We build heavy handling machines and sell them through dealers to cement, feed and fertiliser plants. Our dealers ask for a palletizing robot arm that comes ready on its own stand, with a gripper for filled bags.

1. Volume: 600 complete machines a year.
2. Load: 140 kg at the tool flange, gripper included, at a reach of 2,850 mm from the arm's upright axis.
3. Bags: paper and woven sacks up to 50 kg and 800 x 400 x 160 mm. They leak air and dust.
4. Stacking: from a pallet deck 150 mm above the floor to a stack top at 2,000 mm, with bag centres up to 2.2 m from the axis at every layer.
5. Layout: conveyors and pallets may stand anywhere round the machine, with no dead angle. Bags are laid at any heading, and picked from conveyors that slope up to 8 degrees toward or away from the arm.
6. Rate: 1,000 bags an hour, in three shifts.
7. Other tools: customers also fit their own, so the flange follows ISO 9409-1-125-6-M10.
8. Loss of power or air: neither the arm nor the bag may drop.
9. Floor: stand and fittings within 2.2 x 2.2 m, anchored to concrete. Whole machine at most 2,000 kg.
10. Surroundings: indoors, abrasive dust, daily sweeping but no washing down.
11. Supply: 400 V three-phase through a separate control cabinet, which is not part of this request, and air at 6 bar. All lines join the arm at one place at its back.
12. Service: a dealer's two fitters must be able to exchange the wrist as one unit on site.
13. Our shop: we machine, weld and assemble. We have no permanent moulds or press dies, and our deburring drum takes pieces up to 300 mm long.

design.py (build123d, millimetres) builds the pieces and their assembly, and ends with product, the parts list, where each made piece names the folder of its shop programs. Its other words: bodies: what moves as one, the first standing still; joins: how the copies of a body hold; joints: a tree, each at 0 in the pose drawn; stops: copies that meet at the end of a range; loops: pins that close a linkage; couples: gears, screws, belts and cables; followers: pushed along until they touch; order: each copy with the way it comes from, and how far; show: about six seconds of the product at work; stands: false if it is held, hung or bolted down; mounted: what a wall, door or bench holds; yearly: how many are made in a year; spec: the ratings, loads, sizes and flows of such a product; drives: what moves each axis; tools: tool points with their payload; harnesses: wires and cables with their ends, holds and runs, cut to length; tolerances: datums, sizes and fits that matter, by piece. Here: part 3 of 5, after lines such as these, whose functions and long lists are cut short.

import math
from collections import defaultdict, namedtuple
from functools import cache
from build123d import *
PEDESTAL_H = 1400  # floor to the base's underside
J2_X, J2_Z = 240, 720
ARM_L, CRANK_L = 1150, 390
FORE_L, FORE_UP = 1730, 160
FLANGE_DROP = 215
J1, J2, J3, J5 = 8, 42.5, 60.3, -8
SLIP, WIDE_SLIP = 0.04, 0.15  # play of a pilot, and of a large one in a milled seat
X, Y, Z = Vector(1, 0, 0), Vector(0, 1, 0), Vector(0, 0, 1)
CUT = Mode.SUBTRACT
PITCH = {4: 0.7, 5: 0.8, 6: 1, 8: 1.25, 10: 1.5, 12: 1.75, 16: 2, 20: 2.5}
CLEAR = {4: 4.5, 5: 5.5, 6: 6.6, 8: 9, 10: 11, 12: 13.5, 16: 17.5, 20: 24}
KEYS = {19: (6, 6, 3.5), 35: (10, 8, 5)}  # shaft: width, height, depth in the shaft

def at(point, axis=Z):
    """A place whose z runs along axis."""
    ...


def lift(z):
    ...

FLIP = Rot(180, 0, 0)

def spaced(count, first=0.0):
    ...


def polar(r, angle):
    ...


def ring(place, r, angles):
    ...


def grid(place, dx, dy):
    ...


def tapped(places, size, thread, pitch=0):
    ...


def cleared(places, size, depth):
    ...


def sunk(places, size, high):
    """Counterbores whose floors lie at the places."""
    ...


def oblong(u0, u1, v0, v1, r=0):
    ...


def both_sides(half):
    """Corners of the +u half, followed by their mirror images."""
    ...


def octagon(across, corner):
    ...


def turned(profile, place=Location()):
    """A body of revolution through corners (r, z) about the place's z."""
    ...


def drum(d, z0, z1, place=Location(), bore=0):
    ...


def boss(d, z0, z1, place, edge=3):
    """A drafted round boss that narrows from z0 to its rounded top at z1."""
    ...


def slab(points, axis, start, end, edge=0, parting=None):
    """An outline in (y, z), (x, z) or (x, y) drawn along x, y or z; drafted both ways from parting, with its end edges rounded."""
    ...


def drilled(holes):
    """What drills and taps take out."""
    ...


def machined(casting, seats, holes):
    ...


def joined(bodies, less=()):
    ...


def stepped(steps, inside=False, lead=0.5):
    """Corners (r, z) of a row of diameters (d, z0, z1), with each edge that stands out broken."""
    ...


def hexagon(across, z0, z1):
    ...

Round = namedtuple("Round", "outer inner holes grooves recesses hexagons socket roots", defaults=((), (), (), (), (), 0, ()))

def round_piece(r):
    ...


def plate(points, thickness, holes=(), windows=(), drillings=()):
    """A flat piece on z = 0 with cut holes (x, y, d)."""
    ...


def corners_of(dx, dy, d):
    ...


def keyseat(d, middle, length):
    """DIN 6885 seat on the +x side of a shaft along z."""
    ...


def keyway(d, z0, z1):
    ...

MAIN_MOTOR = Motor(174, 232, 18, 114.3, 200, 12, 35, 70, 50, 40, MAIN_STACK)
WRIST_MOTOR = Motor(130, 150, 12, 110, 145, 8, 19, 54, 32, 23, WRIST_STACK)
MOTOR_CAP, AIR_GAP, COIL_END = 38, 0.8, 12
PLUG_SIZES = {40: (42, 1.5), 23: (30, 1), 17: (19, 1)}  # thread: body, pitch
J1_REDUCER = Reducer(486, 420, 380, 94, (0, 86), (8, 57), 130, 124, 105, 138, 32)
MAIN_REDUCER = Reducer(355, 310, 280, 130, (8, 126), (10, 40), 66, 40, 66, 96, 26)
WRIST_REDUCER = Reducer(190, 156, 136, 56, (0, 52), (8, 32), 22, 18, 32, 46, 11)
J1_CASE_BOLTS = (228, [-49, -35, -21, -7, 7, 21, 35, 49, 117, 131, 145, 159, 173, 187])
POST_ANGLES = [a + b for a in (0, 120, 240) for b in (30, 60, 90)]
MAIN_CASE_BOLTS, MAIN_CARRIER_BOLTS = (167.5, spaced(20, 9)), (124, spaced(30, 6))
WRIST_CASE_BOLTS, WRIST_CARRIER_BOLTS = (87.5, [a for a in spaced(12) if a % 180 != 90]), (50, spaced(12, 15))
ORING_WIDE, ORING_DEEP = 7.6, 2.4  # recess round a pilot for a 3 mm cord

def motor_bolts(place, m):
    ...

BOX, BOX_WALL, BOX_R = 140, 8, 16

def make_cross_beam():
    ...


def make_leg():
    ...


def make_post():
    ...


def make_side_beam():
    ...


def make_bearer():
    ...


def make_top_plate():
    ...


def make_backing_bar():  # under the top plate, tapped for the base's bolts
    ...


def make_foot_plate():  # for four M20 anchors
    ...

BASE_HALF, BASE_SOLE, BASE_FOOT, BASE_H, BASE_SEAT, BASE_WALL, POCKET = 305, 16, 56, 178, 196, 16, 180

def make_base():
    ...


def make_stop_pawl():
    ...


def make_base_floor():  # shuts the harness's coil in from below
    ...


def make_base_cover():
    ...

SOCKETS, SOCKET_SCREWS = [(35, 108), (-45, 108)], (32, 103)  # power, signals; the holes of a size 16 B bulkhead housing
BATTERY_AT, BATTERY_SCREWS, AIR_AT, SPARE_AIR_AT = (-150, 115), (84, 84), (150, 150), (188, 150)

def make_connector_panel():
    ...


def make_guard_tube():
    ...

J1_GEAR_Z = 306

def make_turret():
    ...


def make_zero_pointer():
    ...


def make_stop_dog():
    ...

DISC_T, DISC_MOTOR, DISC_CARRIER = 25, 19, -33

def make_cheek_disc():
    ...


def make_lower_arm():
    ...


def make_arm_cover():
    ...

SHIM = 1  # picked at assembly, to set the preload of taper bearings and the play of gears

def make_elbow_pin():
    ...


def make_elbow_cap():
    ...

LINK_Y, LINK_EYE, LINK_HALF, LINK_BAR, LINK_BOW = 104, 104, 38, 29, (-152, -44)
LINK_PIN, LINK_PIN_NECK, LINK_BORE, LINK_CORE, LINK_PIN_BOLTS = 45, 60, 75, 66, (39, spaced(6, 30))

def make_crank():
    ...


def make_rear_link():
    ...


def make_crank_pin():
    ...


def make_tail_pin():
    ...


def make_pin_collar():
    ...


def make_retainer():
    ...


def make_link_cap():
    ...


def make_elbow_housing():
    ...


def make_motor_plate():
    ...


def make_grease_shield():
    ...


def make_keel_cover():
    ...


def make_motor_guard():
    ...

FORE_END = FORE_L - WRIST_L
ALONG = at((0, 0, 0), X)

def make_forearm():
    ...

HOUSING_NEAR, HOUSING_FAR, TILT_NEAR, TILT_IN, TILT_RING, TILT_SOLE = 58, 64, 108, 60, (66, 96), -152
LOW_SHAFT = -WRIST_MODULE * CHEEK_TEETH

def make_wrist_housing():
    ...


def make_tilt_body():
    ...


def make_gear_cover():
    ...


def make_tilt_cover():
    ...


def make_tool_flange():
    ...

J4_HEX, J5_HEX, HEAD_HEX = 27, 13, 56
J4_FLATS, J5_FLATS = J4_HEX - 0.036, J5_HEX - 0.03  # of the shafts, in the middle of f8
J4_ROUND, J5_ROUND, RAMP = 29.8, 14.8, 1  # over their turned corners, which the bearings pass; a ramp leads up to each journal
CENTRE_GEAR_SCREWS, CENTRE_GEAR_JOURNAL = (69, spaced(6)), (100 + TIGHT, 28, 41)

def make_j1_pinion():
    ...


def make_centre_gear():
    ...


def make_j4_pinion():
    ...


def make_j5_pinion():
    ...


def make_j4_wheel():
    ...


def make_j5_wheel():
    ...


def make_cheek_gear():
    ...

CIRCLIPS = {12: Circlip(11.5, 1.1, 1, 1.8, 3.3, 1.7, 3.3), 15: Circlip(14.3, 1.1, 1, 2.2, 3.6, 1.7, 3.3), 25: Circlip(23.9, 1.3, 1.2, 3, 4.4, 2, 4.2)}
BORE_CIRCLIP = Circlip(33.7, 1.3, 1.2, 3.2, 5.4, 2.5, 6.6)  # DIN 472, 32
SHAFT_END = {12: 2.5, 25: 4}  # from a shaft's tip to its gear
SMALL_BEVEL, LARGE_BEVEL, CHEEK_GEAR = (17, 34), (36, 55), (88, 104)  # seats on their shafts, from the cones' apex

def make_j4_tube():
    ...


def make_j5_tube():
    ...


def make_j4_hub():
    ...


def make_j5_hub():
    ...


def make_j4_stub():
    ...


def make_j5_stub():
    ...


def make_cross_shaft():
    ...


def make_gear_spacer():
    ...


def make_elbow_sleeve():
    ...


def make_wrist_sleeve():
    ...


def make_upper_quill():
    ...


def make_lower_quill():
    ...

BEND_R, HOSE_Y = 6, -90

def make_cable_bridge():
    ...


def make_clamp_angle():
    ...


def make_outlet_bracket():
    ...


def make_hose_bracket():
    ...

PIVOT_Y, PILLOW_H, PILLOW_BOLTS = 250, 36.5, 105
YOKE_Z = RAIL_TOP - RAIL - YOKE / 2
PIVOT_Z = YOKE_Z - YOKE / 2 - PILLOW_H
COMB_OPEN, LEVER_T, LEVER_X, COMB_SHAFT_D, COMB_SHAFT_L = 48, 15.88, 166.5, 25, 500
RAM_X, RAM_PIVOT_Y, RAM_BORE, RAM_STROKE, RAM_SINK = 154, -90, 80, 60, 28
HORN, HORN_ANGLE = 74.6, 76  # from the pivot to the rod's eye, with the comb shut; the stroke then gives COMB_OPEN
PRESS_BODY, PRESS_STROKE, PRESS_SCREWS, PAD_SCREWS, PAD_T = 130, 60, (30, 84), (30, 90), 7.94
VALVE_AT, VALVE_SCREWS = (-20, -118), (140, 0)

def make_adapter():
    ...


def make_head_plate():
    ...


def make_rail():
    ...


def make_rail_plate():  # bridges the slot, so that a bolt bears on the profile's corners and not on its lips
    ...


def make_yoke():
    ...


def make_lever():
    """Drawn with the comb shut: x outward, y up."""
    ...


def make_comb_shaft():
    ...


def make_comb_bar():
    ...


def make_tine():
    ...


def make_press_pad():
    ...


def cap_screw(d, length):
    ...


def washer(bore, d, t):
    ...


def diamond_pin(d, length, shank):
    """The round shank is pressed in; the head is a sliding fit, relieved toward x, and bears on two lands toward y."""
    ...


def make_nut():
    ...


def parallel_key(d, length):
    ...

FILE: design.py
def circlip(d):
    c = CIRCLIPS[d]
    inner, across = c.groove / 2, (c.gap + 2 * c.hole) / 2
    with BuildPart() as part:
        with BuildSketch():
            with Locations((0, 0.2 * c.back)):
                Circle(inner + 0.8 * c.back)
            with Locations((0, -0.6 * inner)):
                Rectangle(c.gap + 4 * c.hole, inner + c.lug, align=(Align.CENTER, Align.MAX))
            Circle(inner + c.lug, mode=Mode.INTERSECT)
            Circle(inner, mode=CUT)
            Rectangle(c.gap, d, align=(Align.CENTER, Align.MAX), mode=CUT)
            with Locations([(s * across, -math.sqrt((inner + c.lug - c.hole) ** 2 - across ** 2)) for s in (-1, 1)]):
                Circle(c.hole / 2, mode=CUT)
        extrude(amount=c.t)
    return part.part


def make_bore_circlip():
    c = BORE_CIRCLIP
    outer, across = c.groove / 2, c.gap / 2 + c.hole
    with BuildPart() as part:
        with BuildSketch():
            Circle(outer)
            with Locations((0, -0.2 * c.back)):
                Circle(outer - 0.8 * c.back, mode=CUT)
            Rectangle(c.gap + 4 * c.hole, outer, align=(Align.CENTER, Align.MAX))
            Circle(outer, mode=Mode.INTERSECT)
            Circle(outer - c.lug, mode=CUT)
            Rectangle(c.gap, c.groove, align=(Align.CENTER, Align.MAX), mode=CUT)
            with Locations([(s * across, -math.sqrt((outer - c.lug + c.hole) ** 2 - across ** 2)) for s in (-1, 1)]):
                Circle(c.hole / 2, mode=CUT)
        extrude(amount=c.t)
    return part.part


def o_ring(bore):
    return joined([Solid.make_torus(bore / 2 + 1.5, 1.5)])


SHOULDER_SCREWS = {16: (12, 18, 24, 11), 20: (16, 22, 30, 14)}  # ISO 7379, shoulder: thread, its length, head, its height


def shoulder_screw(d, length):
    thread, deep, head, high = SHOULDER_SCREWS[d]
    return joined([drum(thread, -deep, 0), drum(d - SLIP, 0, length), drum(head, length, length + high)], [hexagon(d / 2, length + high / 2, length + high)])


def make_pad_screw():
    return joined([turned([(0, -20), (4, -20), (4, -4.96), (8.96, 0), (0, 0)])], [hexagon(5, -3, 0)])


def make_grease_plug():
    return joined([drum(10, -8, 0)], [hexagon(5, -4, 0)])


GREASE_NIPPLE_D = 10  # thread, major diameter
GREASE_NIPPLE_DEEP = 5.5  # length of the thread
GREASE_NIPPLE_AF = 11  # hexagon, across flats
GREASE_NIPPLE_BODY = 3  # height of the hexagon
GREASE_NIPPLE_ANGLE = 0  # the head's lean from the thread's axis
GREASE_NIPPLE_Z = 3  # height at which the head's axis leaves the thread's
GREASE_NIPPLE_OUT = 0  # along the head's axis to its foot
GREASE_NIPPLE_HEAD = 6.5  # diameter of the head's bead, which the coupler grips


def make_grease_nipple():
    lean = math.radians(GREASE_NIPPLE_ANGLE)
    along = (math.sin(lean), 0, math.cos(lean))
    with BuildPart() as nipple:
        Cylinder(GREASE_NIPPLE_D / 2, GREASE_NIPPLE_DEEP, align=(Align.CENTER, Align.CENTER, Align.MAX))
        chamfer(nipple.edges().group_by(Axis.Z)[0], 0.6)
        with BuildSketch():
            RegularPolygon(GREASE_NIPPLE_AF / 2, 6, major_radius=False, rotation=30)  # a flat faces +x
        extrude(amount=GREASE_NIPPLE_BODY)
        with BuildSketch(Plane(origin=(0, 0, GREASE_NIPPLE_Z), x_dir=(along[2], 0, -along[0]), z_dir=(0, -1, 0))):  # half the head
            f = GREASE_NIPPLE_OUT
            Polygon((0, 0), (3, 0), (3, f), (2.45, f + 1.4), (2.45, f + 2.8), (GREASE_NIPPLE_HEAD / 2, f + 3.8), (GREASE_NIPPLE_HEAD / 2, f + 4.9), (1.6, f + 7.5), (0, f + 7.5), align=None)
        revolve(axis=Axis((0, 0, GREASE_NIPPLE_Z), along))
        with Locations(Plane(origin=(0, 0, GREASE_NIPPLE_Z), x_dir=(along[2], 0, -along[0]), z_dir=along).offset(GREASE_NIPPLE_OUT + 7.5)):
            Cylinder(1, 1, mode=Mode.SUBTRACT)
            with Locations((0, 0, -0.9)):
                Sphere(0.9)  # the ball that closes it
        with Locations((0, 0, -GREASE_NIPPLE_DEEP)):
            Cylinder(1.25, GREASE_NIPPLE_DEEP + GREASE_NIPPLE_Z, align=(Align.CENTER, Align.CENTER, Align.MIN), mode=Mode.SUBTRACT)
    return nipple.part


def make_eye_bolt():
    return joined([turned([(0, -27), (8, -27), (8, 0), (17.5, 0), (17.5, 5), (4, 12), (0, 12)]), Solid.make_torus(24.5, 7, Plane((0, 0, 32), z_dir=Y))])


def standoff_holes(high):
    return tapped([lift(high)], 8, 14)


def standoff(high):
    return machined(joined([hexagon(13, 0, high), drum(8, -10, 0)]), [], standoff_holes(high))


def make_buffer():
    return machined(slab(oblong(-30, 30, -12, 12, 4), "z", 0, 10, 2), [], [h for s in (-1, 1) for h in sunk([Pos(s * 18, 0, 3)], 6, 7) + cleared([Pos(s * 18, 0, 3)], 6, 4)])


def ball_track(bore, od, width, play=0):
    return lift(width / 2) * Solid.make_torus((bore + od) / 4, 0.15 * (od - bore) - play)


def ball_inner(bore, od, width):
    return joined([drum(bore + 0.32 * (od - bore), 0, width, bore=bore)], [ball_track(bore, od, width)])


def ball_outer(bore, od, width):
    """With the two seals, which lie back from its faces, and the balls as one ring in the inner groove."""
    race, lip = od / 2 - 0.16 * (od - bore), bore / 2 + 0.16 * (od - bore) + 0.05
    rim = Round(stepped([(od, 0, width)], lead=0.3), [(race, 0), (race, 0.4), (lip, 0.4), (lip, width - 0.4), (race, width - 0.4), (race, width)])
    return joined([round_piece(rim), ball_track(bore, od, width, 0.05)])


NEEDLE_BEARING_BORE = 15  # shaft diameter, inside the needles
NEEDLE_BEARING_OD = 21  # outside diameter, once pressed in
NEEDLE_BEARING_L = 16  # width
NEEDLE_BEARING_NEEDLE = 2  # needle diameter
NEEDLE_BEARING_N = 20  # needles
NEEDLE_BEARING_WALL = 1.0  # cup wall


def make_needle_bearing_cup():
    with BuildPart() as cup:
        Cylinder(NEEDLE_BEARING_OD / 2, NEEDLE_BEARING_L)
        fillet(cup.edges().filter_by(GeomType.CIRCLE), 0.8 * NEEDLE_BEARING_WALL)  # drawn and rolled over
        Cylinder(NEEDLE_BEARING_OD / 2 - NEEDLE_BEARING_WALL, NEEDLE_BEARING_L - 2 * NEEDLE_BEARING_WALL, mode=Mode.SUBTRACT)
        Cylinder(NEEDLE_BEARING_BORE / 2 + 0.2 * NEEDLE_BEARING_NEEDLE, NEEDLE_BEARING_L, mode=Mode.SUBTRACT)  # the lips keep the cage in
    return Pos(0, 0, NEEDLE_BEARING_L / 2) * cup.part


def make_needle_bearing_needles():
    middle, room = (NEEDLE_BEARING_BORE + NEEDLE_BEARING_NEEDLE) / 2, NEEDLE_BEARING_L - 2 * NEEDLE_BEARING_WALL
    with BuildPart() as needles:
        Cylinder(middle + 0.25 * NEEDLE_BEARING_NEEDLE, room - 0.2)  # the cage
        Cylinder(middle - 0.2 * NEEDLE_BEARING_NEEDLE, room, mode=Mode.SUBTRACT)
        with PolarLocations(middle, NEEDLE_BEARING_N):
            Cylinder(NEEDLE_BEARING_NEEDLE / 2 - 0.01, room - 0.4 * NEEDLE_BEARING_NEEDLE - 0.6)
    return Pos(0, 0, NEEDLE_BEARING_L / 2) * needles.part


Taper = namedtuple("Taper", "bore od width inner outer roller count race")  # the outer ring's back lies on z = 0
TAPER_32212, TAPER_32009 = Taper(60, 110, 29.75, 28, 24, 11.8, 19, 44.6), Taper(LINK_PIN, LINK_BORE, 20, 20, 15.5, 7, 23, 31.4)
TAPER_ANGLE = 14


def taper_outer(t):
    return joined([turned([(t.race, 0), (t.od / 2, 0, 1), (t.od / 2, t.outer), (t.race + t.outer * math.tan(math.radians(TAPER_ANGLE)), t.outer)])])


def taper_inner(t):
    """The cone with its rollers."""
    slope, front = math.tan(math.radians(TAPER_ANGLE)), t.width - t.inner
    track = t.race - 0.95 * t.roller
    cone = [(t.bore / 2, front), (track + front * slope, front), (track + 0.85 * t.width * slope, 0.85 * t.width), (track + t.width * slope + 1.5, 0.85 * t.width), (track + t.width * slope + 1.5, t.width), (t.bore / 2, t.width, 1)]
    seat = Pos(t.race, 0, 0) * Rot(0, TAPER_ANGLE, 0) * Pos(-t.roller / 2 - 0.04, 0, 0)
    return joined([turned(cone), [drum(t.roller, 0.12 * t.width, 0.72 * t.width, Rot(0, 0, a) * seat) for a in spaced(t.count, 5)]])


def shaft_seal(shaft, od, width):
    r, h = shaft / 2, (od - shaft) / 2
    shell = [(r + a * h, b * width) for a, b in ((0.93, 0), (1, 0.1), (1, 0.9), (0.93, 1), (0.74, 1), (0.72, 0.28))]
    lip = [(r + a * width, b * width) for a, b in ((0.3, 0.28), (0.3, 0.56), (0.38, 0.7), (0.3, 0.95), (0.23, 0.95), (0, 0.76), (0, 0.68), (0.2, 0.28), (0.22, 0))]
    return joined([turned(shell + lip)])


BEVEL_MODULE = 2.5
Mitre = namedtuple("Mitre", "teeth face back hub across recess", defaults=(0,))
TILT_GAP, FLANGE_GAP = HOUSING_FAR - WRIST_REDUCER.flange[0], LOW_SHAFT - TILT_SOLE - WRIST_REDUCER.flange[0]  # from the cones' apex to each reducer
INPUT_SHOULDER, INPUT_END = 2, 23  # a screw clamps each reducer's gear on a shim against this shoulder
MITRES = {"Small mitre gear": Mitre(20, 10, SMALL_BEVEL[1], 26, J5_HEX), "Flange mitre gear": Mitre(20, 10, FLANGE_GAP - INPUT_SHOULDER - SHIM, 26, J5_HEX),
          "Large mitre gear": Mitre(30, 11, LARGE_BEVEL[1] - SHIM / 2, 46, J4_HEX, 36), "Tilt mitre gear": Mitre(30, 11, TILT_GAP - INPUT_SHOULDER - SHIM, 34, J5_HEX)}


def mitre_front(g):
    """From the apex to the flat face inside the teeth."""
    cone = BEVEL_MODULE * g.teeth / math.sqrt(2)
    return (cone + 1.25 * BEVEL_MODULE) * (1 - g.face / cone) / math.sqrt(2)


def mitre_gear(g):
    """Apex at the origin, hub toward +z, the first tooth and a corner of the bore on +x."""
    teeth, face, back, hub, across, recess = g
    m, cone = BEVEL_MODULE, BEVEL_MODULE * teeth / math.sqrt(2)
    toe = 1 - face / cone

    def spot(height, share=1.0):
        return (cone + height) * share / math.sqrt(2), (cone - height) * share / math.sqrt(2)

    flank = [(-1.4 * m, 0.95 * m), (-0.5 * m, 0.86 * m), (0, 0.74 * m), (0.5 * m, 0.55 * m), (m, 0.3 * m)]
    section = [(spot(h)[0], w, spot(h)[1]) for h, w in flank] + [(spot(h)[0], -w, spot(h)[1]) for h, w in flank[::-1]]
    tooth = Solid.make_loft([Wire.make_polygon([Vector(p) * share for p in section]) for share in (0.995, toe + 0.005)], ruled=True)
    heel = spot(-2.6 * m)
    blank = turned([(0, mitre_front(g)), spot(-1.25 * m, toe), spot(-1.25 * m), heel, (hub / 2, heel[1]), (hub / 2, back), (0, back)])
    return joined([blank, [Rot(0, 0, a) * tooth for a in spaced(teeth)]], [hexagon(across, 0, back)] + ([drum(recess, 0, LARGE_BEVEL[0] + SHAFT_END[25])] if recess else []))


# Servo motors: the flange lies on z = 0, the shaft points to +z
def motor_sockets(m):
    """Power, encoder and brake."""
    r = m.frame / 2
    return [at((r + 12, 16, 24 - m.length), X), at((r - 6, -24, -m.length - 24), X), at((r + 8, -22, -45), X)]


FAN_SCREWS = [at((0, s * (MAIN_MOTOR.frame - 1) / 2, 15 - MAIN_MOTOR.length), Y * s) for s in (-1, 1)]


def fan_holes(m):
    return tapped(FAN_SCREWS, 5, 9) if m is MAIN_MOTOR else []


def motor_housing(m):
    r, (power, _, brake) = m.frame / 2, motor_sockets(m)
    with BuildPart() as part:
        add(slab(oblong(-r, r, -r, r), "z", -m.flange, 0))
        add(drum(m.circle + 2 * m.screw + 2, -m.flange, 0), mode=Mode.INTERSECT)
        add(slab(octagon(m.frame - 1, 0.29 * m.frame), "z", -m.length, -m.flange))
        for z in (-0.26 * m.length, -0.78 * m.length):  # seams of the end shields
            add(slab(octagon(m.frame + 4, 0.29 * m.frame), "z", z, z + 1.5) - slab(octagon(m.frame - 4, 0.29 * m.frame), "z", z, z + 1.5), mode=CUT)
        add([drum(m.pilot - SLIP, 0, 6), drum(m.plug + 3, -16, 0, power), drum(m.plug, 0, 8, power), drum(20, -12, 0, brake), drum(17, 0, 8, brake)])
        add(drum(m.stack.od, m.stack.back - COIL_END - 2, m.stack.front + COIL_END + 2), mode=CUT)
        add([drum(0.88 * m.frame, 8 - m.length, m.stack.back - COIL_END), drum(m.shaft + 6.1, -m.length, 6), drum(0.7 * m.pilot, 4, 6)], mode=CUT)  # the pilot's face lies back from the shaft's shoulder
        add(drilled(cleared(motor_bolts(Location(), m), m.screw, m.flange) + fan_holes(m)), mode=CUT)
    return part.part


def motor_stator(m):
    od, bore, back, front = m.stack
    return joined([drum(od, back, front, bore=bore), turned(oblong(bore / 2 + 3, od / 2 - 5, back - COIL_END, front + COIL_END, 4))])


def motor_rotor(m):
    _, bore, back, front = m.stack
    steps = [(m.shaft + 6, -m.length - 8, back), (bore - 2 * AIR_GAP, back, front), (m.shaft + 6, front, 6), (m.shaft - SLIP / 2, 6, m.reach)]
    return joined([round_piece(Round(stepped(steps)))], [keyseat(m.shaft, (m.reach + 6) / 2, m.key), drum(end_screw(m), m.reach - 28, m.reach)])


def end_screw(m):
    return 12 if m.shaft > 30 else 6


def motor_brake(m):
    return joined([drum(0.72 * m.frame, 8 - m.length, -0.76 * m.length, bore=m.shaft + 6.1)])


def motor_encoder(m):
    return joined([drum(0.42 * m.frame, -m.length - 24, -m.length), drum(0.4 * m.frame, -m.length - 29.6, -m.length - 28), drum(10, -m.length - 28, -m.length - 24)], [drum(m.shaft + 6.1, -m.length - 8.1, -m.length)])


def motor_cap(m):
    z, socket = -m.length, motor_sockets(m)[1]
    return joined([slab(octagon(m.frame - 3, 0.29 * m.frame), "z", z, z - 12, 4, z), boss(0.54 * m.frame, z - 8, z - MOTOR_CAP, Location(), 7),
                   slab(oblong(10, m.frame / 2 - 12, -38, 22, 5), "z", z - 6, z - 35, 3, z - 6), drum(20, -8, 0, socket), drum(17, 0, 8, socket),
                   [p * (drum(8.5, -4, 1) - hexagon(4, -4, -1)) for p in ring(lift(z - 12), 0.42 * m.frame, spaced(4, 45))]], [drum(0.45 * m.frame, z - 33, z)])


def make_fan_hood():
    m = MAIN_MOTOR
    with BuildPart() as part:
        add(slab(octagon(m.frame + 5, 36), "z", -m.length - 60, 30 - m.length))
        add(slab(octagon(m.frame - 1, 35), "z", -m.length - 57, 31 - m.length), mode=CUT)
        add([slab(oblong(60, 100, -44, 40), "z", -m.length - 42, 31 - m.length), drum(130, -m.length - 61, -m.length - 50), *[drum(CLEAR[5], 0, 3, p) for p in FAN_SCREWS]], mode=CUT)
        for z0, z1 in ((-36, -18), (-4, 31)):  # a vent and a notch in each corner
            add([Rot(0, 0, a) * slab(oblong(-8, 8, z0 - m.length, z1 - m.length), "x", 90, 110) for a in spaced(4, 45)], mode=CUT)
    return part.part


def make_fan():
    z = -MAIN_MOTOR.length - 60
    blades = [Rot(0, 0, a) * Pos(50, 0, z - 20) * Rot(40, 0, 0) * slab(oblong(-26, 26, -16, 16), "z", -1, 1) for a in spaced(7)]
    return joined([drum(170, z - 38, z, bore=148), drum(60, z - 36, z - 4), blades])


def angled_plug(d, thread):
    """On a socket along +z; the cable leaves toward +y."""
    return joined([drum(d + 3, 0, 0.55 * d), turned([(0, 0), (d / 2, 0), (d / 2, 1.7 * d, 0.3 * d), (0, 1.7 * d)]),
                   turned([(0, 0), (0.42 * d, 0), (0.42 * d, d), (0.3 * d, 1.2 * d), (0, 1.2 * d)], at((0, 0, 1.1 * d), Y))], [drum(thread, 0, 9)])


# Two-stage cycloidal reducers: the input side lies on z = 0. Discs and wheels are drawn clear of their mates
DISC_LEVELS, BEARING_LEVELS, LOBES, WRIST_SHIELD = (0.42, 0.55), (0.26, 0.68), 29, 5


def reducer_waist(r):
    return 0.9 * r.carrier


def reducer_case(r, holes):
    inner, race = r.carrier + 0.1, (r.carrier + r.body) / 2 - 2
    with BuildPart() as part:
        add(round_piece(Round(stepped([(r.body - SLIP, r.case[0], r.flange[0]), (r.od, *r.flange), (r.body - SLIP, r.flange[1], r.case[1])]),
                              stepped([(inner, r.case[0], 0.26 * r.length), (race, 0.26 * r.length, 0.41 * r.length), (inner, 0.41 * r.length, 0.68 * r.length),
                                       (race, 0.68 * r.length, 0.83 * r.length), (inner, 0.83 * r.length, r.case[1])], True, 0.2))))
        add([drum(0.03 * r.carrier, 0.42 * r.length, 0.67 * r.length, p) for p in ring(Location(), inner / 2, spaced(LOBES + 1, 3))])
        if r is MAIN_REDUCER:  # an end shield steadies the tail of the input shaft
            add(turned([(inner / 2, r.case[1] - 1), (r.body / 2 - 5, r.case[1] - 1), (r.body / 2 - 5, r.length + 5, 2), (10.05, r.length + 5), (10.05, r.length + 1), (inner / 2, r.length + 1)]))
        if r is WRIST_REDUCER:  # an end shield carries the input shaft
            add(drum(inner, 0, WRIST_SHIELD - 0.1, bore=15.1))
        add(drilled(holes), mode=CUT)
    return part.part


def reducer_carrier(r, holes):
    ln, waist = r.length, reducer_waist(r)
    with BuildPart() as part:
        add([drum(r.carrier - SLIP, WRIST_SHIELD * (r is WRIST_REDUCER), 0.26 * ln), drum(r.carrier - SLIP, 0.83 * ln, ln)])
        add([drum(waist, 0.26 * ln, 0.41 * ln), drum(waist, 0.68 * ln, 0.83 * ln)])
        add([drum(r.post, 0.41 * ln, 0.68 * ln, p) for p in ring(Location(), r.posts, POST_ANGLES)])
        add([drum(r.sun + 0.1, 0, 0.26 * ln), drum(r.bore, 0.26 * ln, 0.41 * ln)] if r is WRIST_REDUCER else drum(r.bore, 0, ln), mode=CUT)
        for p in ring(Location(), r.crank, spaced(3)):
            add(drum(2 * r.crank - r.sun + 2, 0, 0.25 * ln, p) + drum(0.08 * r.carrier, 0, 0.8 * ln, p), mode=CUT)
    return machined(part.part, [], holes)


def reducer_bearing(r):
    return joined([turned(oblong(reducer_waist(r) / 2, (r.carrier + r.body) / 4 - 1.05, 0.05, 0.15 * r.length - 0.05, 1))])


def reducer_disc(r):
    throw = 0.005 * r.carrier
    mean = 0.485 * r.carrier - 2 * throw - 0.1
    with BuildPart() as part:
        with BuildSketch():
            with BuildLine():
                for k, a in enumerate(spaced(2 * LOBES)):
                    ThreePointArc(polar(mean, a), polar(mean + throw * (-1) ** k, a + 90 / LOBES), polar(mean, a + 180 / LOBES))
            make_face()
            Circle(r.bore / 2 + throw, mode=CUT)
            with Locations([polar(r.posts, a) for a in POST_ANGLES]):
                Circle(r.post / 2 + throw, mode=CUT)
            with Locations([polar(r.crank, a) for a in spaced(3)]):
                Circle(0.06 * r.carrier, mode=CUT)
        extrude(amount=0.12 * r.length)
    return part.part


def reducer_crank(r):
    throws = [drum(0.12 * r.carrier, z * r.length, (z + 0.12) * r.length, Pos(s * 0.005 * r.carrier, 0)) for s, z in zip((1, -1), DISC_LEVELS)]
    return joined([drum(0.08 * r.carrier, 0.1 * r.length, 0.8 * r.length), drum(2 * r.crank - r.sun - 0.2, 0.16 * r.length, 0.24 * r.length), *throws])


J1_INPUT_RISE = J1_GEAR_Z - BASE_SEAT - J1_REDUCER.length
J1_INPUT_HOLES = tapped(ring(lift(-J1_INPUT_RISE) * FLIP, *CENTRE_GEAR_SCREWS), 8, 15)
REDUCER_HOLES = {  # of the case, of the carrier
    J1_REDUCER: (tapped(ring(lift(J1_REDUCER.flange[0]) * FLIP, *J1_CASE_BOLTS), 12, 26),
                 sunk(ring(lift(18) * FLIP, J1_REDUCER.posts, POST_ANGLES), 16, 18) + cleared(ring(lift(18) * FLIP, J1_REDUCER.posts, POST_ANGLES), 16, 80)),
    MAIN_REDUCER: (cleared(ring(lift(MAIN_REDUCER.flange[0]) * FLIP, *MAIN_CASE_BOLTS), 12, 30), tapped(ring(FLIP, *MAIN_CARRIER_BOLTS), 12, 22)),
    WRIST_REDUCER: (cleared(ring(lift(WRIST_REDUCER.flange[1]), *WRIST_CASE_BOLTS), 8, 24), tapped(ring(lift(WRIST_REDUCER.length), *WRIST_CARRIER_BOLTS), 8, 12)),
}


def make_j1_input():
    steps = [(86 - SLIP, -J1_INPUT_RISE - 5, -J1_INPUT_RISE), (162, -J1_INPUT_RISE, -0.1), (J1_REDUCER.sun, -0.1, 25), (J1_REDUCER.bore - 0.1, 25, 38)]
    return round_piece(Round(stepped(steps), stepped([(81, steps[0][1], 38)], True), J1_INPUT_HOLES))


def make_main_input():
    start, end = 6 - DISC_MOTOR + DISC_CARRIER, MAIN_REDUCER.length + 5
    return joined([round_piece(Round(stepped([(60, start, 1), (MAIN_REDUCER.bore - 0.1, 1, 20), (MAIN_REDUCER.sun, 20, 32), (20, 32, end)]), stepped([(35, start, 18.5), (0, 18.5, end)], True)))], [keyway(35, start, 15)])


WRIST_INPUT_HOLES = tapped([lift(-INPUT_END) * FLIP], 6, 18)


def make_wrist_input():
    flats = (-INPUT_END, -INPUT_SHOULDER - SHIM / 2)
    steps = [(J5_ROUND, *flats), (15, flats[1], -INPUT_SHOULDER), (21, -INPUT_SHOULDER, -0.5), (15, -0.5, WRIST_SHIELD), (WRIST_REDUCER.sun, WRIST_SHIELD, 14.7), (WRIST_REDUCER.bore - 0.1, 14.7, 22.8)]
    return round_piece(Round(stepped(steps), (), WRIST_INPUT_HOLES, hexagons=[(J5_FLATS, *flats)]))


PILLOW_AXIS = at((0, 0, PILLOW_H), -Y)
SET_SCREWS = [PILLOW_AXIS * Rot(0, 0, a) * at((17.5, 0, 14.5), X) for a in (30, 150)]
SET_SCREW_HOLES = tapped(SET_SCREWS, 6, 6)

def make_comb_bearing_housing():
    """A pillow block: its foot lies on z = 0, the shaft along y."""
    return joined([slab(oblong(-70, 70, -19, 19, 11), "z", 0, 15, 2, 0), slab(both_sides([(38, 7), (34.5, 71, 33)]), "y", -11, 11), drum(6, 28, 43, lift(PILLOW_H) * Rot(0, 40, 0))],
                  [drum(52, -12, 12, PILLOW_AXIS), *[slab(oblong(s * PILLOW_BOLTS / 2 - 9, s * PILLOW_BOLTS / 2 + 9, -6.5, 6.5, 6.5), "z", 0, 15) for s in (-1, 1)]])


def make_comb_bearing_outer_ring():
    return joined([drum(52, -8.5, 8.5, PILLOW_AXIS, 33.9)])


def make_comb_bearing_inner_ring():
    return machined(drum(33.8, -14.3, 19.7, PILLOW_AXIS, COMB_SHAFT_D), [], SET_SCREW_HOLES)


def make_set_screw():
    return joined([turned([(0, -5), (2, -5), (3, -4), (3, 0), (0, 0)])], [hexagon(3, -2, 0)])


def ram_length():
    """Between its eyes, with the comb open."""
    y, z = polar(HORN, HORN_ANGLE + COMB_OPEN)
    return math.hypot(PIVOT_Y + y - RAM_PIVOT_Y, PIVOT_Z + z - YOKE_Z)


RAM_PORTS = [at((0, -RAM_BORE / 2 - 18, z), -Y) for z in (48, 164)]


def make_ram_barrel():
    """Along z from its rear eye, whose bore lies along x; the ports face -y."""
    r = RAM_BORE / 2 + 4
    return joined([drum(34, -45.8, 45.8, at((0, 0, 0), X)), turned([(0, 0), (15, 0), (15, 20), (r, 30, 3), (r, 180, 3), (16, 180), (16, 190), (0, 190)]), *[drum(14, -20, 0, p) for p in RAM_PORTS]],
                  [drum(20.05, -46, 46, at((0, 0, 0), X)), drum(RAM_BORE, 62, 87 + RAM_STROKE), drum(20.1, 100, 200)])


def make_ram_rod():
    eye = at((0, 0, ram_length()), X)
    return joined([drum(RAM_BORE - 0.1, 62, 87), drum(20, 87, ram_length()), hexagon(24, ram_length() - 50, ram_length() - 38), drum(36, -12, 12, eye)], [drum(16.05, -13, 13, eye)])


PRESS_PORTS = [at((0, -74, z), -Y) for z in (-58, -115)]
PRESS_HOLES = tapped(grid(Location(), *PRESS_SCREWS), 8, 16)
PRESS_ROD_HOLES = tapped(grid(lift(-PRESS_BODY - 18) * FLIP, *PAD_SCREWS), 8, 16)


def make_press_barrel():
    """A guided cylinder that hangs from z = 0."""
    return machined(joined([slab(oblong(-32, 32, -74, 74, 5), "z", -PRESS_BODY, 0), *[drum(14, 0, 16, p) for p in PRESS_PORTS]],
                           [drum(50, -55 - PRESS_STROKE, -30), *[drum(20.1, -PRESS_BODY, -31, Pos(0, y)) for y in (-56, 0, 56)]]), [], PRESS_HOLES)


def make_press_rod():
    return machined(joined([slab(oblong(-30, 30, -72, 72, 5), "z", -PRESS_BODY - 18, -PRESS_BODY - 2), drum(49.9, -55, -30), *[drum(20, -PRESS_BODY - 2, -35, Pos(0, y)) for y in (-56, 0, 56)]]), [], PRESS_ROD_HOLES)


VALVE_PORTS = [at((x, -38, z), -Y) for x in (-45, -15, 15, 45) for z in (23, 40)]  # three pairs of outlets, signals, air in


def make_valve_block():
    valves = [slab(oblong(x - 14, x + 14, -26, 26, 3), "z", 14, 50) for x in (-45, -15, 15, 45)]
    return joined([slab(oblong(-78, 78, -28, 28, 3), "z", 0, 14), valves, [drum(14, -13, 0, p) for p in VALVE_PORTS]], [drum(CLEAR[5], 0, 14, Pos(s * VALVE_SCREWS[0] / 2, 0)) for s in (-1, 1)])


def make_socket():
    """Bulkhead housing of a rectangular connector, size 16."""
    return joined([plate(oblong(-22, 22, -57, 57, 4), 4, corners_of(*SOCKET_SCREWS, CLEAR[4])), slab(oblong(-21, 21, -47, 47, 4), "z", 4, 28), slab(oblong(-17, 17, -42, 42, 3), "z", -12, 0)])


HOOD_EXIT = (0, 0, 165)


def make_hood():
    levers = [slab(oblong(-26, 26, s * 44 - 7, s * 44 + 7, 3), "z", 28, 58, 2) for s in (-1, 1)]
    return joined([slab([(-47, 28), (47, 28), (47, 110, 10), (28, 132, 8), (-28, 132, 8), (-47, 110, 10)], "x", -22, 22, 4), *levers, hexagon(34, 132, 152), drum(28, 152, HOOD_EXIT[2])])


def make_battery_box():
    return joined([plate(oblong(-49, 49, -49, 49, 8), 4, corners_of(*BATTERY_SCREWS, CLEAR[4])), slab(oblong(-36, 36, -36, 36, 14), "z", -62, 12, 2)])


def make_air_bulkhead():
    return joined([hexagon(24, 0, 8), drum(20, -22, 24)], [drum(7, -22, 24)])


def make_air_port_plug():
    return joined([hexagon(24, 0, 8), drum(20, -14, 0), drum(16, 8, 20)])


def make_tool_socket():
    return joined([hexagon(19, 0, 5), drum(16, -14, 18), drum(12, -26, -14)])


def lock_nut(d, across):
    return joined([hexagon(across, 0, 6)], [drum(d, 0, 6)])


CLAMP_BORE = (0, 18, 11.5)


def make_tie_mount():
    return joined([slab(both_sides([(22, 0), (22, 3), (12, 3), (12, 9, 3)]), "y", -6, 6)], [slab(oblong(-8, 8, -1, 6), "y", -7, 7)])


def make_hose_clamp():
    bore = at(CLAMP_BORE, X)
    return joined([drum(21.6, -8, 8, bore), slab(oblong(-8, 8, -9, 18, 4), "z", 0, 3)], [drum(16, -9, 9, bore), drum(CLEAR[6], 0, 3)])


CLAMP_FOOT = 4


def clamp_bore(d):
    return 0, d / 2 + 14.5, d / 2 + 4.5


def cable_clamp_body(d):
    bore = at(clamp_bore(d), X)
    liner = turned([(0, -10), (d / 2 + 2, -10), (d / 2, -7, 4), (d / 2, 7, 4), (d / 2 + 2, 10), (0, 10)], bore)
    return joined([drum(d + 8, -10, 10, bore), slab(oblong(-10, 10, -10, clamp_bore(d)[1], 4), "z", 0, CLAMP_FOOT), bore * slab(oblong(d / 2, d / 2 + 7, -4, 4, 1), "z", -6, 6)], [liner, drum(CLEAR[8], 0, CLAMP_FOOT)])


REGULATOR_SCREWS = (-42, 42)


def make_regulator():
    """Filter-regulator with gauge; its bracket lies on z = 0, y is up."""
    upright, dial = at((0, 0, 45), -Y), at((-22, -22, 70))
    return joined([plate(oblong(-52, 52, -20, 20, 4), 3, [(x, 0, CLEAR[6]) for x in REGULATOR_SCREWS]), slab(oblong(-32, 32, -26, 22, 5), "z", 3, 76, 2),
                   turned([(0, -68), (22, -68, 4), (24, -30), (27, -24), (27, 70), (23, 72), (23, 128, 14), (6, 130), (6, 146), (0, 146)], upright),
                   drum(14, 0, 20, dial), turned([(0, 16), (22, 16, 3), (22, 40), (19, 40), (19, 38), (0, 38)], dial),
                   *[drum(18, -50, 50, at((0, 0, 45), X)), drum(16, 0, 36, at((41, 0, 45), -Y)), drum(16, 0, 36, at((-41, 0, 45), -Y))]])


REGULATOR_Y = -450
REGULATOR_HOLES = tapped([at((REGULATOR_Y + x, BOX / 2, 10), Y) for x in REGULATOR_SCREWS], 6, 10)


def make_rear_beam():
    return machined(make_cross_beam(), [], REGULATOR_HOLES)


BASE = lift(PEDESTAL_H)
TURRET = BASE * Rot(0, 0, J1)
SHOULDER = TURRET * Pos(J2_X, 0, J2_Z)
ARM, CRANK = SHOULDER * Rot(0, J2, 0), SHOULDER * Rot(0, J3, 0)
LINK = CRANK * Pos(-CRANK_L, LINK_Y, 0) * Rot(0, J2 - J3, 0)
ELBOW = ARM * lift(ARM_L) * Rot(0, J3 - J2, 0)
FORE = ELBOW * lift(FORE_UP)
WRIST = FORE * Pos(FORE_L, 0, 0)
TILT = WRIST * Rot(0, -J3, 0)
HOSE_PLACE = FORE * ALONG * Pos(HOSE_Y, 0, FORE_END + 20)
HAND = TILT * lift(-FLANGE_DROP) * Rot(0, 0, J5)

# ---------------------------------------------------------------- the pieces
YELLOW, GREY, BLACK, RED = "#dcb312 paint", "#55575b paint", "#1e1e20 paint", "#b81f2e paint"
PIECES, SHAPES, PLACES, BODIES = {}, {}, defaultdict(list), defaultdict(list)
JOINS, JOINTS, COUPLES, LOOPS, STOPS, FOLLOWERS, DRIVES = [], [], [], [], [], [], []


def made(name, make, material, finish):
    PIECES[name], SHAPES[name] = {"folder": make.__name__.removeprefix("make_"), "material": material, "finish": finish}, make


def bought(name, sold_as, make, *sizes, holes=(), **words):
    threads = [{"male": False, "d": h.tap, "pitch": h.pitch, "from": point(h.place), "to": point(h.place, 0, 0, -h.thread)} for h in holes if h.tap]
    PIECES[name], SHAPES[name] = {"bought": sold_as, **({"threads": threads} if threads else {}), **words}, lambda: make(*sizes)
    return name


def point(place, x=0, y=0, z=0):
    return [round(v, 4) for v in (place * Pos(x, y, z)).position]


def way(place, x=0, y=0, z=1):
    return [round(v, 7) for v in ((place * Pos(x, y, z)).position - place.position).normalized()]


def stud(d, length, pitch=0):
    return [{"male": True, "d": d, "pitch": pitch or PITCH[d], "from": [0, 0, 0], "to": [0, 0, -length]}]


STEEL, IRON, GEAR_STEEL, PIN_STEEL, ALLOY, STAINLESS = "mild steel S235", "ductile iron", "case-hardening steel 16MnCr5", "alloy steel 42CrMo4", "aluminium 6061-T6", "stainless steel 304"
# The ductile iron is GJS-500-7; the 42CrMo4 bar comes quenched and tempered; cap screws are of class 12.9
for material, finish, makers in [
    (STEEL, GREY, [make_cross_beam, make_rear_beam, make_leg, make_post, make_side_beam, make_bearer, make_top_plate, make_foot_plate, make_base_floor, make_base_cover, make_connector_panel]),
    ("structural steel S355", GREY, [make_backing_bar]),
    ("structural steel S355", BLACK, [make_stop_pawl]),
    ("cast iron", GREY, [make_base]),
    (IRON, YELLOW, [make_turret, make_cheek_disc, make_lower_arm, make_crank, make_rear_link, make_elbow_housing, make_wrist_housing, make_tilt_body, make_tilt_cover]),
    ("aluminium A356", YELLOW, [make_forearm]),
    (STEEL, YELLOW, [make_arm_cover, make_motor_plate, make_keel_cover, make_motor_guard, make_gear_cover, make_outlet_bracket, make_zero_pointer]),
    (STEEL, BLACK, [make_elbow_cap, make_link_cap, make_cable_bridge, make_clamp_angle, make_hose_bracket]),
    (PIN_STEEL, "blackened steel", [make_elbow_pin, make_crank_pin, make_tail_pin, make_pin_collar, make_retainer, make_tool_flange, make_stop_dog]),
    ("steel C45", "blackened steel", [make_guard_tube, make_elbow_sleeve, make_wrist_sleeve, make_upper_quill, make_lower_quill]),
    (GEAR_STEEL, "ground steel", [make_j1_pinion, make_centre_gear, make_j4_pinion, make_j5_pinion, make_j4_wheel, make_j5_wheel, make_cheek_gear, make_j5_stub]),
    ("structural steel S355", "bright steel", [make_j4_tube, make_j5_tube, make_j4_hub, make_j5_hub]),
    (PIN_STEEL, "bright steel", [make_cross_shaft, make_j4_stub]),
    (ALLOY, "anodised aluminium", [make_adapter, make_head_plate, make_yoke]),
    ("aluminium 6063-T6", "anodised aluminium", [make_rail]),
    (ALLOY, "#9a7a42 paint", [make_press_pad]),
    (STEEL, RED, [make_lever]),
    (STAINLESS, "stainless steel", [make_comb_shaft, make_comb_bar, make_tine]),
    ("steel C45", "bright steel", [make_gear_spacer]),
    (STEEL, "bright steel", [make_grease_shield]),
    ("structural steel S355", "zinc steel", [make_rail_plate]),
]:
    for maker in makers:
        made(maker.__name__.removeprefix("make_").replace("_", " ").capitalize(), maker, material, finish)

for size, motor, sold_as, kilos in (("Main", MAIN_MOTOR, "AC servo motor 174 square, 400 V 5.5 kW, 40 N m, 115 N m peak, 4000 rpm, with 90 V brake and absolute encoder", (4, 11.5, 12.5, 4.5, 0.4, 0.2)),
                                    ("Wrist", WRIST_MOTOR, "AC servo motor 130 square, 400 V 2.3 kW, 8 N m, 32 N m peak, 4000 rpm, with 90 V brake and absolute encoder", (2.2, 3.8, 2, 1.4, 0.3, 0.1))):
    for (part_name, maker, material, finish), kg in zip((("housing", motor_housing, "aluminium", BLACK), ("stator", motor_stator, "copper", "copper"), ("rotor", motor_rotor, "steel", "bright steel"),
                                                         ("brake", motor_brake, "steel", "zinc steel"), ("encoder", motor_encoder, "aluminium", "green plastic"), ("cap", motor_cap, "PBT-GF30", "#c8232f plastic")), kilos):
        bought(f"{size} motor {part_name}", sold_as, maker, motor, material=material, finish=finish, grams=1000 * kg, holes=tapped([lift(motor.reach)], end_screw(motor), 28) if part_name == "rotor" else fan_holes(motor) if part_name == "housing" else ())
    for part_name, socket, d in zip(("housing", "cap", "housing"), motor_sockets(motor), (motor.plug, 17, 17)):
        PIECES[f"{size} motor {part_name}"].setdefault("threads", []).append({"male": True, "d": d, "pitch": PLUG_SIZES[d][1], "from": point(socket), "to": point(socket, z=8)})

J1_RATIO, MAIN_RATIO, WRIST_RATIO, FLANGE_RATIO = 35, 153, 41, 31
for size, unit, sold_as, make_input, kilos in (("J1", J1_REDUCER, "hollow cycloidal reducer 35:1, 3920 N m, with main bearings and seal", make_j1_input, (38, 42, 2.2, 6.4, 1, 2.4)),
                                               ("Shoulder", MAIN_REDUCER, "two-stage cycloidal reducer 153:1, 5400 N m, with main bearings and seal", make_main_input, (17, 30, 2.4, 5.5, 0.9, 1.1)),
                                               *[(size, WRIST_REDUCER, f"two-stage cycloidal reducer {ratio}:1, 780 N m, with main bearings and seal", make_wrist_input, (3.3, 3.6, 0.2, 0.55, 0.1, 0.1))
                                                 for size, ratio in (("Wrist", WRIST_RATIO), ("Flange", FLANGE_RATIO))]):
    for (part_name, maker, sizes, holes), kg in zip((("case", reducer_case, (unit, REDUCER_HOLES[unit][0]), REDUCER_HOLES[unit][0]), ("carrier", reducer_carrier, (unit, REDUCER_HOLES[unit][1]), REDUCER_HOLES[unit][1]),
                                                     ("main bearing", reducer_bearing, (unit,), ()), ("disc", reducer_disc, (unit,), ()), ("crankshaft", reducer_crank, (unit,), ()),
                                                     ("input", make_input, (), {J1_REDUCER: J1_INPUT_HOLES, WRIST_REDUCER: WRIST_INPUT_HOLES}.get(unit, ()))), kilos):
        bought(f"{size} reducer {part_name}", sold_as, maker, *sizes, holes=holes, material="bearing steel 100Cr6", finish="blackened steel" if part_name == "case" else "ground steel", grams=1000 * kg)

for number, t, grams in (("32212", TAPER_32212, (380, 770)), ("32009", TAPER_32009, (120, 220))):
    for part_name, maker, g in (("outer", taper_outer, grams[0]), ("inner", taper_inner, grams[1])):
        bought(f"Bearing {number} {part_name} ring", f"taper roller bearing {number}, {t.bore} x {t.od} x {t.width}", maker, t, material="bearing steel 100Cr6", finish="ground steel", grams=g)
for number, sizes in (("6002", (15, 32, 9)), ("6006", (30, 55, 13)), ("6908", (40, 62, 12)), ("6816", (80, 100, 10)), ("6820", (100, 125, 13))):
    for part_name, maker in (("outer", ball_outer), ("inner", ball_inner)):
        bought(f"Bearing {number} {part_name} ring", "sealed ball bearing {}, {} x {} x {}, C3".format(number, *sizes), maker, *sizes, material="bearing steel 100Cr6", finish="ground steel")
for part_name, maker, grams in (("cup", make_needle_bearing_cup, 8.25), ("needles", make_needle_bearing_needles, 6.75)):
    bought(f"Needle bearing {part_name}", "drawn cup needle bearing HK1516, 15 x 21 x 16", maker, material="bearing steel 100Cr6", finish="ground steel", grams=grams)
for sizes in ((15, 32, 7), (45, 62, 8), (60, 75, 8), (60, 80, 8), (80, 100, 10), (80, 110, 10), (85, 100, 7)):
    bought("Shaft seal {}x{}".format(*sizes), "rotary shaft seal {} x {} x {}, type A, nbr".format(*sizes), shaft_seal, *sizes, material="rubber NBR", finish="black rubber")
for name, g in MITRES.items():
    bought(name, f"hardened stock mitre gear, module 2.5, {g.teeth} teeth, mounting distance {g.back:g}, hexagon bore {g.across}", mitre_gear, g, material=GEAR_STEEL, finish="blackened steel")
for d, c in CIRCLIPS.items():
    bought(f"Circlip {d}", f"shaft circlip DIN 471 {d} x {c.t}, groove {c.groove} x {c.slot}", circlip, d, material="spring steel", finish="blackened spring steel", flexible=True)
bought("Bore circlip 32", "bore circlip DIN 472 32 x 1.2, groove 33.7 x 1.3", make_bore_circlip, material="spring steel", finish="blackened spring steel", flexible=True)
bought("Grease nipple", "grease nipple M10x1, DIN 71412 A, straight", make_grease_nipple, material="steel", finish="zinc steel", grams=6.1, threads=stud(10, 5.5, 1))
bought("Eye bolt", "eye bolt DIN580 M16, 700 kg", make_eye_bolt, material="steel", finish="zinc steel", grams=273, threads=stud(16, 27))
bought("Grease plug", "taper screw plug DIN906 M10x1, steel, hexagon socket 5", make_grease_plug, material="steel", finish="blackened steel", threads=stud(10, 8, 1))
for high in (30, 50):
    bought(f"Standoff {high}", f"hexagon standoff M8 x {high}, male and female", standoff, high, material="steel", finish="zinc steel", holes=standoff_holes(high))
    PIECES[f"Standoff {high}"]["threads"] += stud(8, 10)
for d in (16, 21, 33):
    bought(f"Cable clamp {d}", f"hinged cable clamp {d} mm with latch and rubber liner, for M8", cable_clamp_body, d, material="PA6-GF30", finish="black plastic")
bought("Buffer", "steel-backed buffer pad 60 x 24 x 10", make_buffer, material="steel", finish="black rubber", grams=45)
CONNECTOR = "heavy-duty connector set size 16, 400 V 40 A: bulkhead housing and latching hood with four crimp modules"
bought("Socket", CONNECTOR, make_socket, material="aluminium", finish="#6b6e72 paint", grams=260)
bought("Hood", CONNECTOR, make_hood, material="aluminium", finish="#6b6e72 paint", grams=520)
bought("Battery box", "encoder battery box 6 V with four alkaline D cells", make_battery_box, material="ABS", finish="black plastic", grams=680)
bought("Air bulkhead", "push-in bulkhead union for 10 mm hose", make_air_bulkhead, material="brass", finish="brass", threads=stud(20, 22, 1))
bought("Air port plug", "brass blanking plug M20x1 for the spare air port", make_air_port_plug, material="brass", finish="brass", threads=stud(20, 14, 1))
bought("Bulkhead nut", "brass lock nut M20x1, 24 across flats", lock_nut, 20, 24, material="brass", finish="brass", holes=tapped([lift(6)], 20, 6, 1))
bought("Tool socket", "panel feed-through M12, 8 pins, plug to socket, M16x1.5", make_tool_socket, material="brass", finish="chrome", threads=stud(16, 14, 1.5))
bought("Socket nut", "brass lock nut M16x1.5, 19 across flats", lock_nut, 16, 19, material="brass", finish="chrome", holes=tapped([lift(6)], 16, 6, 1.5))
bought("Hose clamp", "one-screw hose and cable clamp 16 mm, M6", make_hose_clamp, material="PA6", finish="black plastic")
bought("Tie mount", "weld-on steel bridge for cable ties", make_tie_mount, material=STEEL, finish=GREY)
bought("Regulator", "air filter-regulator G3/8 with gauge and bracket, 10 bar", make_regulator, material="aluminium", finish="#c9cacb paint", grams=750)
for thread, sold_as, finish, grams in ((40, "angled motor plug M40, 4 pins, 70 A", "#3a3b3e paint", 380), (23, "angled motor plug M23, 4 pins, 30 A", "#3a3b3e paint", 140), (17, "angled signal plug M17, up to 10 pins", "black plastic", 45)):
    bought(f"Plug M{thread}", sold_as, angled_plug, PLUG_SIZES[thread][0], thread, holes=tapped([FLIP], thread, 9, PLUG_SIZES[thread][1]), material="zinc", finish=finish, grams=grams)
FAN_UNIT, PILLOW = "servo motor fan unit 24 V 20 W with hood", "narrow pedestal ball bearing unit, bore 25, locked by two set screws"
RAM, PRESS = "round air cylinder 80 x 60 with eyes, end cushions and throttles, 3020 N at 6 bar", "guided air cylinder 50 x 60, 196 N at 1 bar"
bought("Fan hood", FAN_UNIT, make_fan_hood, material="steel", finish="#c8232f paint", grams=900)
bought("Fan", FAN_UNIT, make_fan, material="aluminium", finish=BLACK, grams=750)
bought("Comb bearing housing", PILLOW, make_comb_bearing_housing, material="cast iron", finish="#b9babc paint", grams=600)
bought("Comb bearing outer ring", PILLOW, make_comb_bearing_outer_ring, material="bearing steel 100Cr6", finish="bright steel", grams=105)
bought("Comb bearing inner ring", PILLOW, make_comb_bearing_inner_ring, material="bearing steel 100Cr6", finish="bright steel", grams=95, holes=SET_SCREW_HOLES)
bought("Set screw M6x5", "ISO4026 M6x5", make_set_screw)
bought("Comb cylinder barrel", RAM, make_ram_barrel, material="aluminium", finish="anodised aluminium", grams=1600)
bought("Comb cylinder rod", RAM, make_ram_rod, material="steel", finish="chrome", grams=950)
bought("Press cylinder barrel", PRESS, make_press_barrel, material="aluminium", finish="anodised aluminium", grams=2100, holes=PRESS_HOLES)
bought("Press cylinder rod", PRESS, make_press_rod, material="steel", finish="chrome", grams=1700, holes=PRESS_ROD_HOLES)
bought("Valve block", "valve terminal, three 5/2 double solenoid valves 24 V 1 W, with a check valve in its inlet and a 1 bar regulator plate for the press", make_valve_block, material="aluminium", finish="#e4e4e2 paint", grams=850)
for d, length in ((16, 25), (20, 40), (20, 120)):
    bought(f"Shoulder screw {d}x{length}", f"shoulder screw ISO7379 {d} x {length}, M{SHOULDER_SCREWS[d][0]}", shoulder_screw, d, length, material="steel", finish="blackened steel", threads=stud(*SHOULDER_SCREWS[d][:2]))
bought("Countersunk screw M8x20", "ISO10642 M8x20", make_pad_screw, finish="blackened steel")
bought("Nut M8", "ISO4032 M8", make_nut)
bought("Washer M10", "ISO7089 M10", washer, 10.5, 20, 2)
bought("Washer M20", "hardened washer 21 x 37 x 3, 300 HV", washer, 21, 37, 3, material="steel", finish="blackened steel")
bought("Narrow washer M10", "hardened narrow washer 10.5 x 18 x 1.6", washer, 10.5, 18, 1.6, material="steel", finish="blackened steel")
bought("Earth lock washer", "toothed lock washer for an M8 earth lug, 8.4 x 15 x 0.8", washer, 8.4, 15, 0.8, material="spring steel", finish="zinc steel")
bought("End washer M6", "shaft end washer 6.6 x 28 x 3", washer, 6.6, 28, 3, material="steel", finish="blackened steel")
bought("End washer M12", "shaft end washer 13.5 x 44 x 4", washer, 13.5, 44, 4, material="steel", finish="blackened steel")
DOWELS = {8: (30, 13), 10: (20, 11)}  # diameter: length, depth pressed in
for d, (length, deep) in DOWELS.items():
    bought(f"Dowel {d}x{length}", f"ISO2338 {d}x{length}", washer, 0, d, length)
    bought(f"Diamond pin {d}x{length}", f"hardened diamond dowel pin {d} x {length}, round shank r6 x {deep}, head f7", diamond_pin, d, length, deep, material="bearing steel 100Cr6", finish="ground steel")
bought("Spring pin", "spring pin ISO8752 8 x 60", washer, 5, 8, 60, material="spring steel", finish="blackened steel")


# ---------------------------------------------------------------- putting it together
def put(piece, body, *places):
    """Adds copies of a piece to a body, and gives their names."""
    names = [f"{piece}-{len(PLACES[piece]) + k + 1}" for k in range(len(places))]
    PLACES[piece] += places
    BODIES[body] += names
    return names


def step(copies, place, travel, side=1):
    """They come down the place's z, or up it if side is -1."""
    return [{"put": copies, "from": way(place, z=side), "travel": travel}]


def group(name, steps, place=None, travel=0, side=1):
    steps = [{"put": s["put"]} if k == min(j for j, t in enumerate(steps) if "put" in t) else s for k, s in enumerate(steps)]
    return [{"group": name, "steps": steps}] + (step(["@" + name], place, travel, side) if place else [])


def join(kind, ones, others):
    JOINS.extend([a, b, kind] for a in ones for b in others)
    return ones


def screws(body, d, length, places, travel=0):
    piece = bought(f"Cap screw M{d}x{length}", f"ISO4762 M{d}x{length}", cap_screw, d, length, finish="blackened steel")
    return step(put(piece, body, *places), places[0], travel or length + 2)


def screw_from_the_side(body, d, length, place, side, on_washer=False):
    """It is brought in beside a neck, and then along its axis."""
    washers = [put(f"Narrow washer M{d}", body, place)] if on_washer else []
    return [{"put": names, "path": [[(length + 5) * v for v in way(place)], list(side)]} for names in [*washers, screws(body, d, length, [place * lift(1.6 * on_washer)])[0]["put"]]]


def one_by_one(piece, body, places, travel):
    return [s for p in places for s in step(put(piece, body, p), p, travel)]


def key(body, place, d, middle, length, shaft):
    size = "{} x {} x {}".format(*KEYS[d][:2], length)
    piece = bought("Key " + size.replace(" ", ""), f"parallel key DIN6885 A {size}, steel C45", parallel_key, d, length, material="steel C45", finish="bright steel")
    return [{"put": join("press", put(piece, body, place * Location(Plane((d / 2 - KEYS[d][2], 0, middle), x_dir=Z, z_dir=X))), shaft), "from": way(place, 1, 0, 0), "travel": 8}]


def shim(body, place, bore, d, t, travel, side=1):
    piece = bought(f"Shim {bore}x{d}", f"shim ring {bore} x {d} x {t:g}, steel, DIN 988", washer, bore + 0.1, d - 0.1, t, material="steel", finish="bright steel")
    return step(put(piece, body, place), place, travel, side)


def clipped(body, face, d, shaft, travel=8):
    """A circlip on the face of a gear or bearing."""
    return step(join("snap", put(f"Circlip {d}", body, face), shaft), face, travel)


def sealed(body, face, bore):
    """An O-ring in the recess under a face."""
    return step(put(bought(f"O-ring {bore}x3", f"ORING {bore}x3", o_ring, bore), body, face * lift(-ORING_DEEP / 2)), face, 10)


def bearing(number, place, outer_body, inner_body, shaft=(), housing=()):
    """Both rings, pressed on the shaft or into the housing that is named; a ball bearing's outer ring slides into an H7 bore."""
    return join("press", put(f"Bearing {number} outer ring", outer_body, place), housing) + join("press", put(f"Bearing {number} inner ring", inner_body, place), shaft)


def lip_seal(size, body, place, housing):
    """Its lip faces +z."""
    return join("press", put(f"Shaft seal {size}", body, place), housing)


def hinge(name, on, moves, place, **words):
    JOINTS.append({"name": name, "type": "hinge", "on": on, "moves": moves, "at": point(place), "axis": way(place), **words})


def meshed(driver, teeth, place, own_teeth, contact):
    """The place, turned so that its teeth lie between the driver's at the point of contact; and its turns for one of the driver's."""
    contact = Vector(contact)
    (a, ta), (b, tb) = ((math.degrees(math.atan2((q := (p.inverse() * Pos(contact)).position).Y, q.X)), Vector(way(p)).cross(contact - p.position)) for p in (driver, place))
    sense = math.copysign(1, ta.dot(tb))
    return place * Rot(0, 0, b - (sense * a * teeth + 180) / own_teeth), sense * teeth / own_teeth


def couple(follows, drive, ratio, follower, driver, **words):
    COUPLES.append({"follows": follows, "drive": drive, "ratio": ratio, "between": follower + driver, **words})


def servo(axis, m, body, place, rotor_place):
    """A motor's parts on their bodies; gives all of them, and its rotor."""
    size = "Main" if m is MAIN_MOTOR else "Wrist"
    fixed = [put(f"{size} motor {part}", body, place)[0] for part in ("housing", "stator", "brake", "encoder", "cap")]
    rotor = put(f"{size} motor rotor", axis + " rotor", rotor_place)
    hinge(axis + " rotor", body, axis + " rotor", place)
    MOTORS[axis] = (m, body, place, fixed, rotor)
    return fixed + rotor, rotor


def reducer(size, r, case, carrier, drive):
    """Each of case, carrier and drive is a body and a place; gives all parts, and these three."""
    main = [put(f"{size} reducer {part}", *where) for part, where in (("case", case), ("carrier", carrier), ("input", drive))]
    body, place = carrier
    inside = (put(f"{size} reducer main bearing", body, *[place * lift(z * r.length) for z in BEARING_LEVELS]) + put(f"{size} reducer crankshaft", body, *ring(place, r.crank, spaced(3)))
              + put(f"{size} reducer disc", body, *[place * Pos(s * 0.005 * r.carrier, 0, z * r.length) for s, z in zip((1, -1), DISC_LEVELS)]))
    return sum(main, []) + inside, *main


MOTORS, CLAMPS, PLUGS, LEADS = {}, {}, {}, ("power", "encoder", "brake")
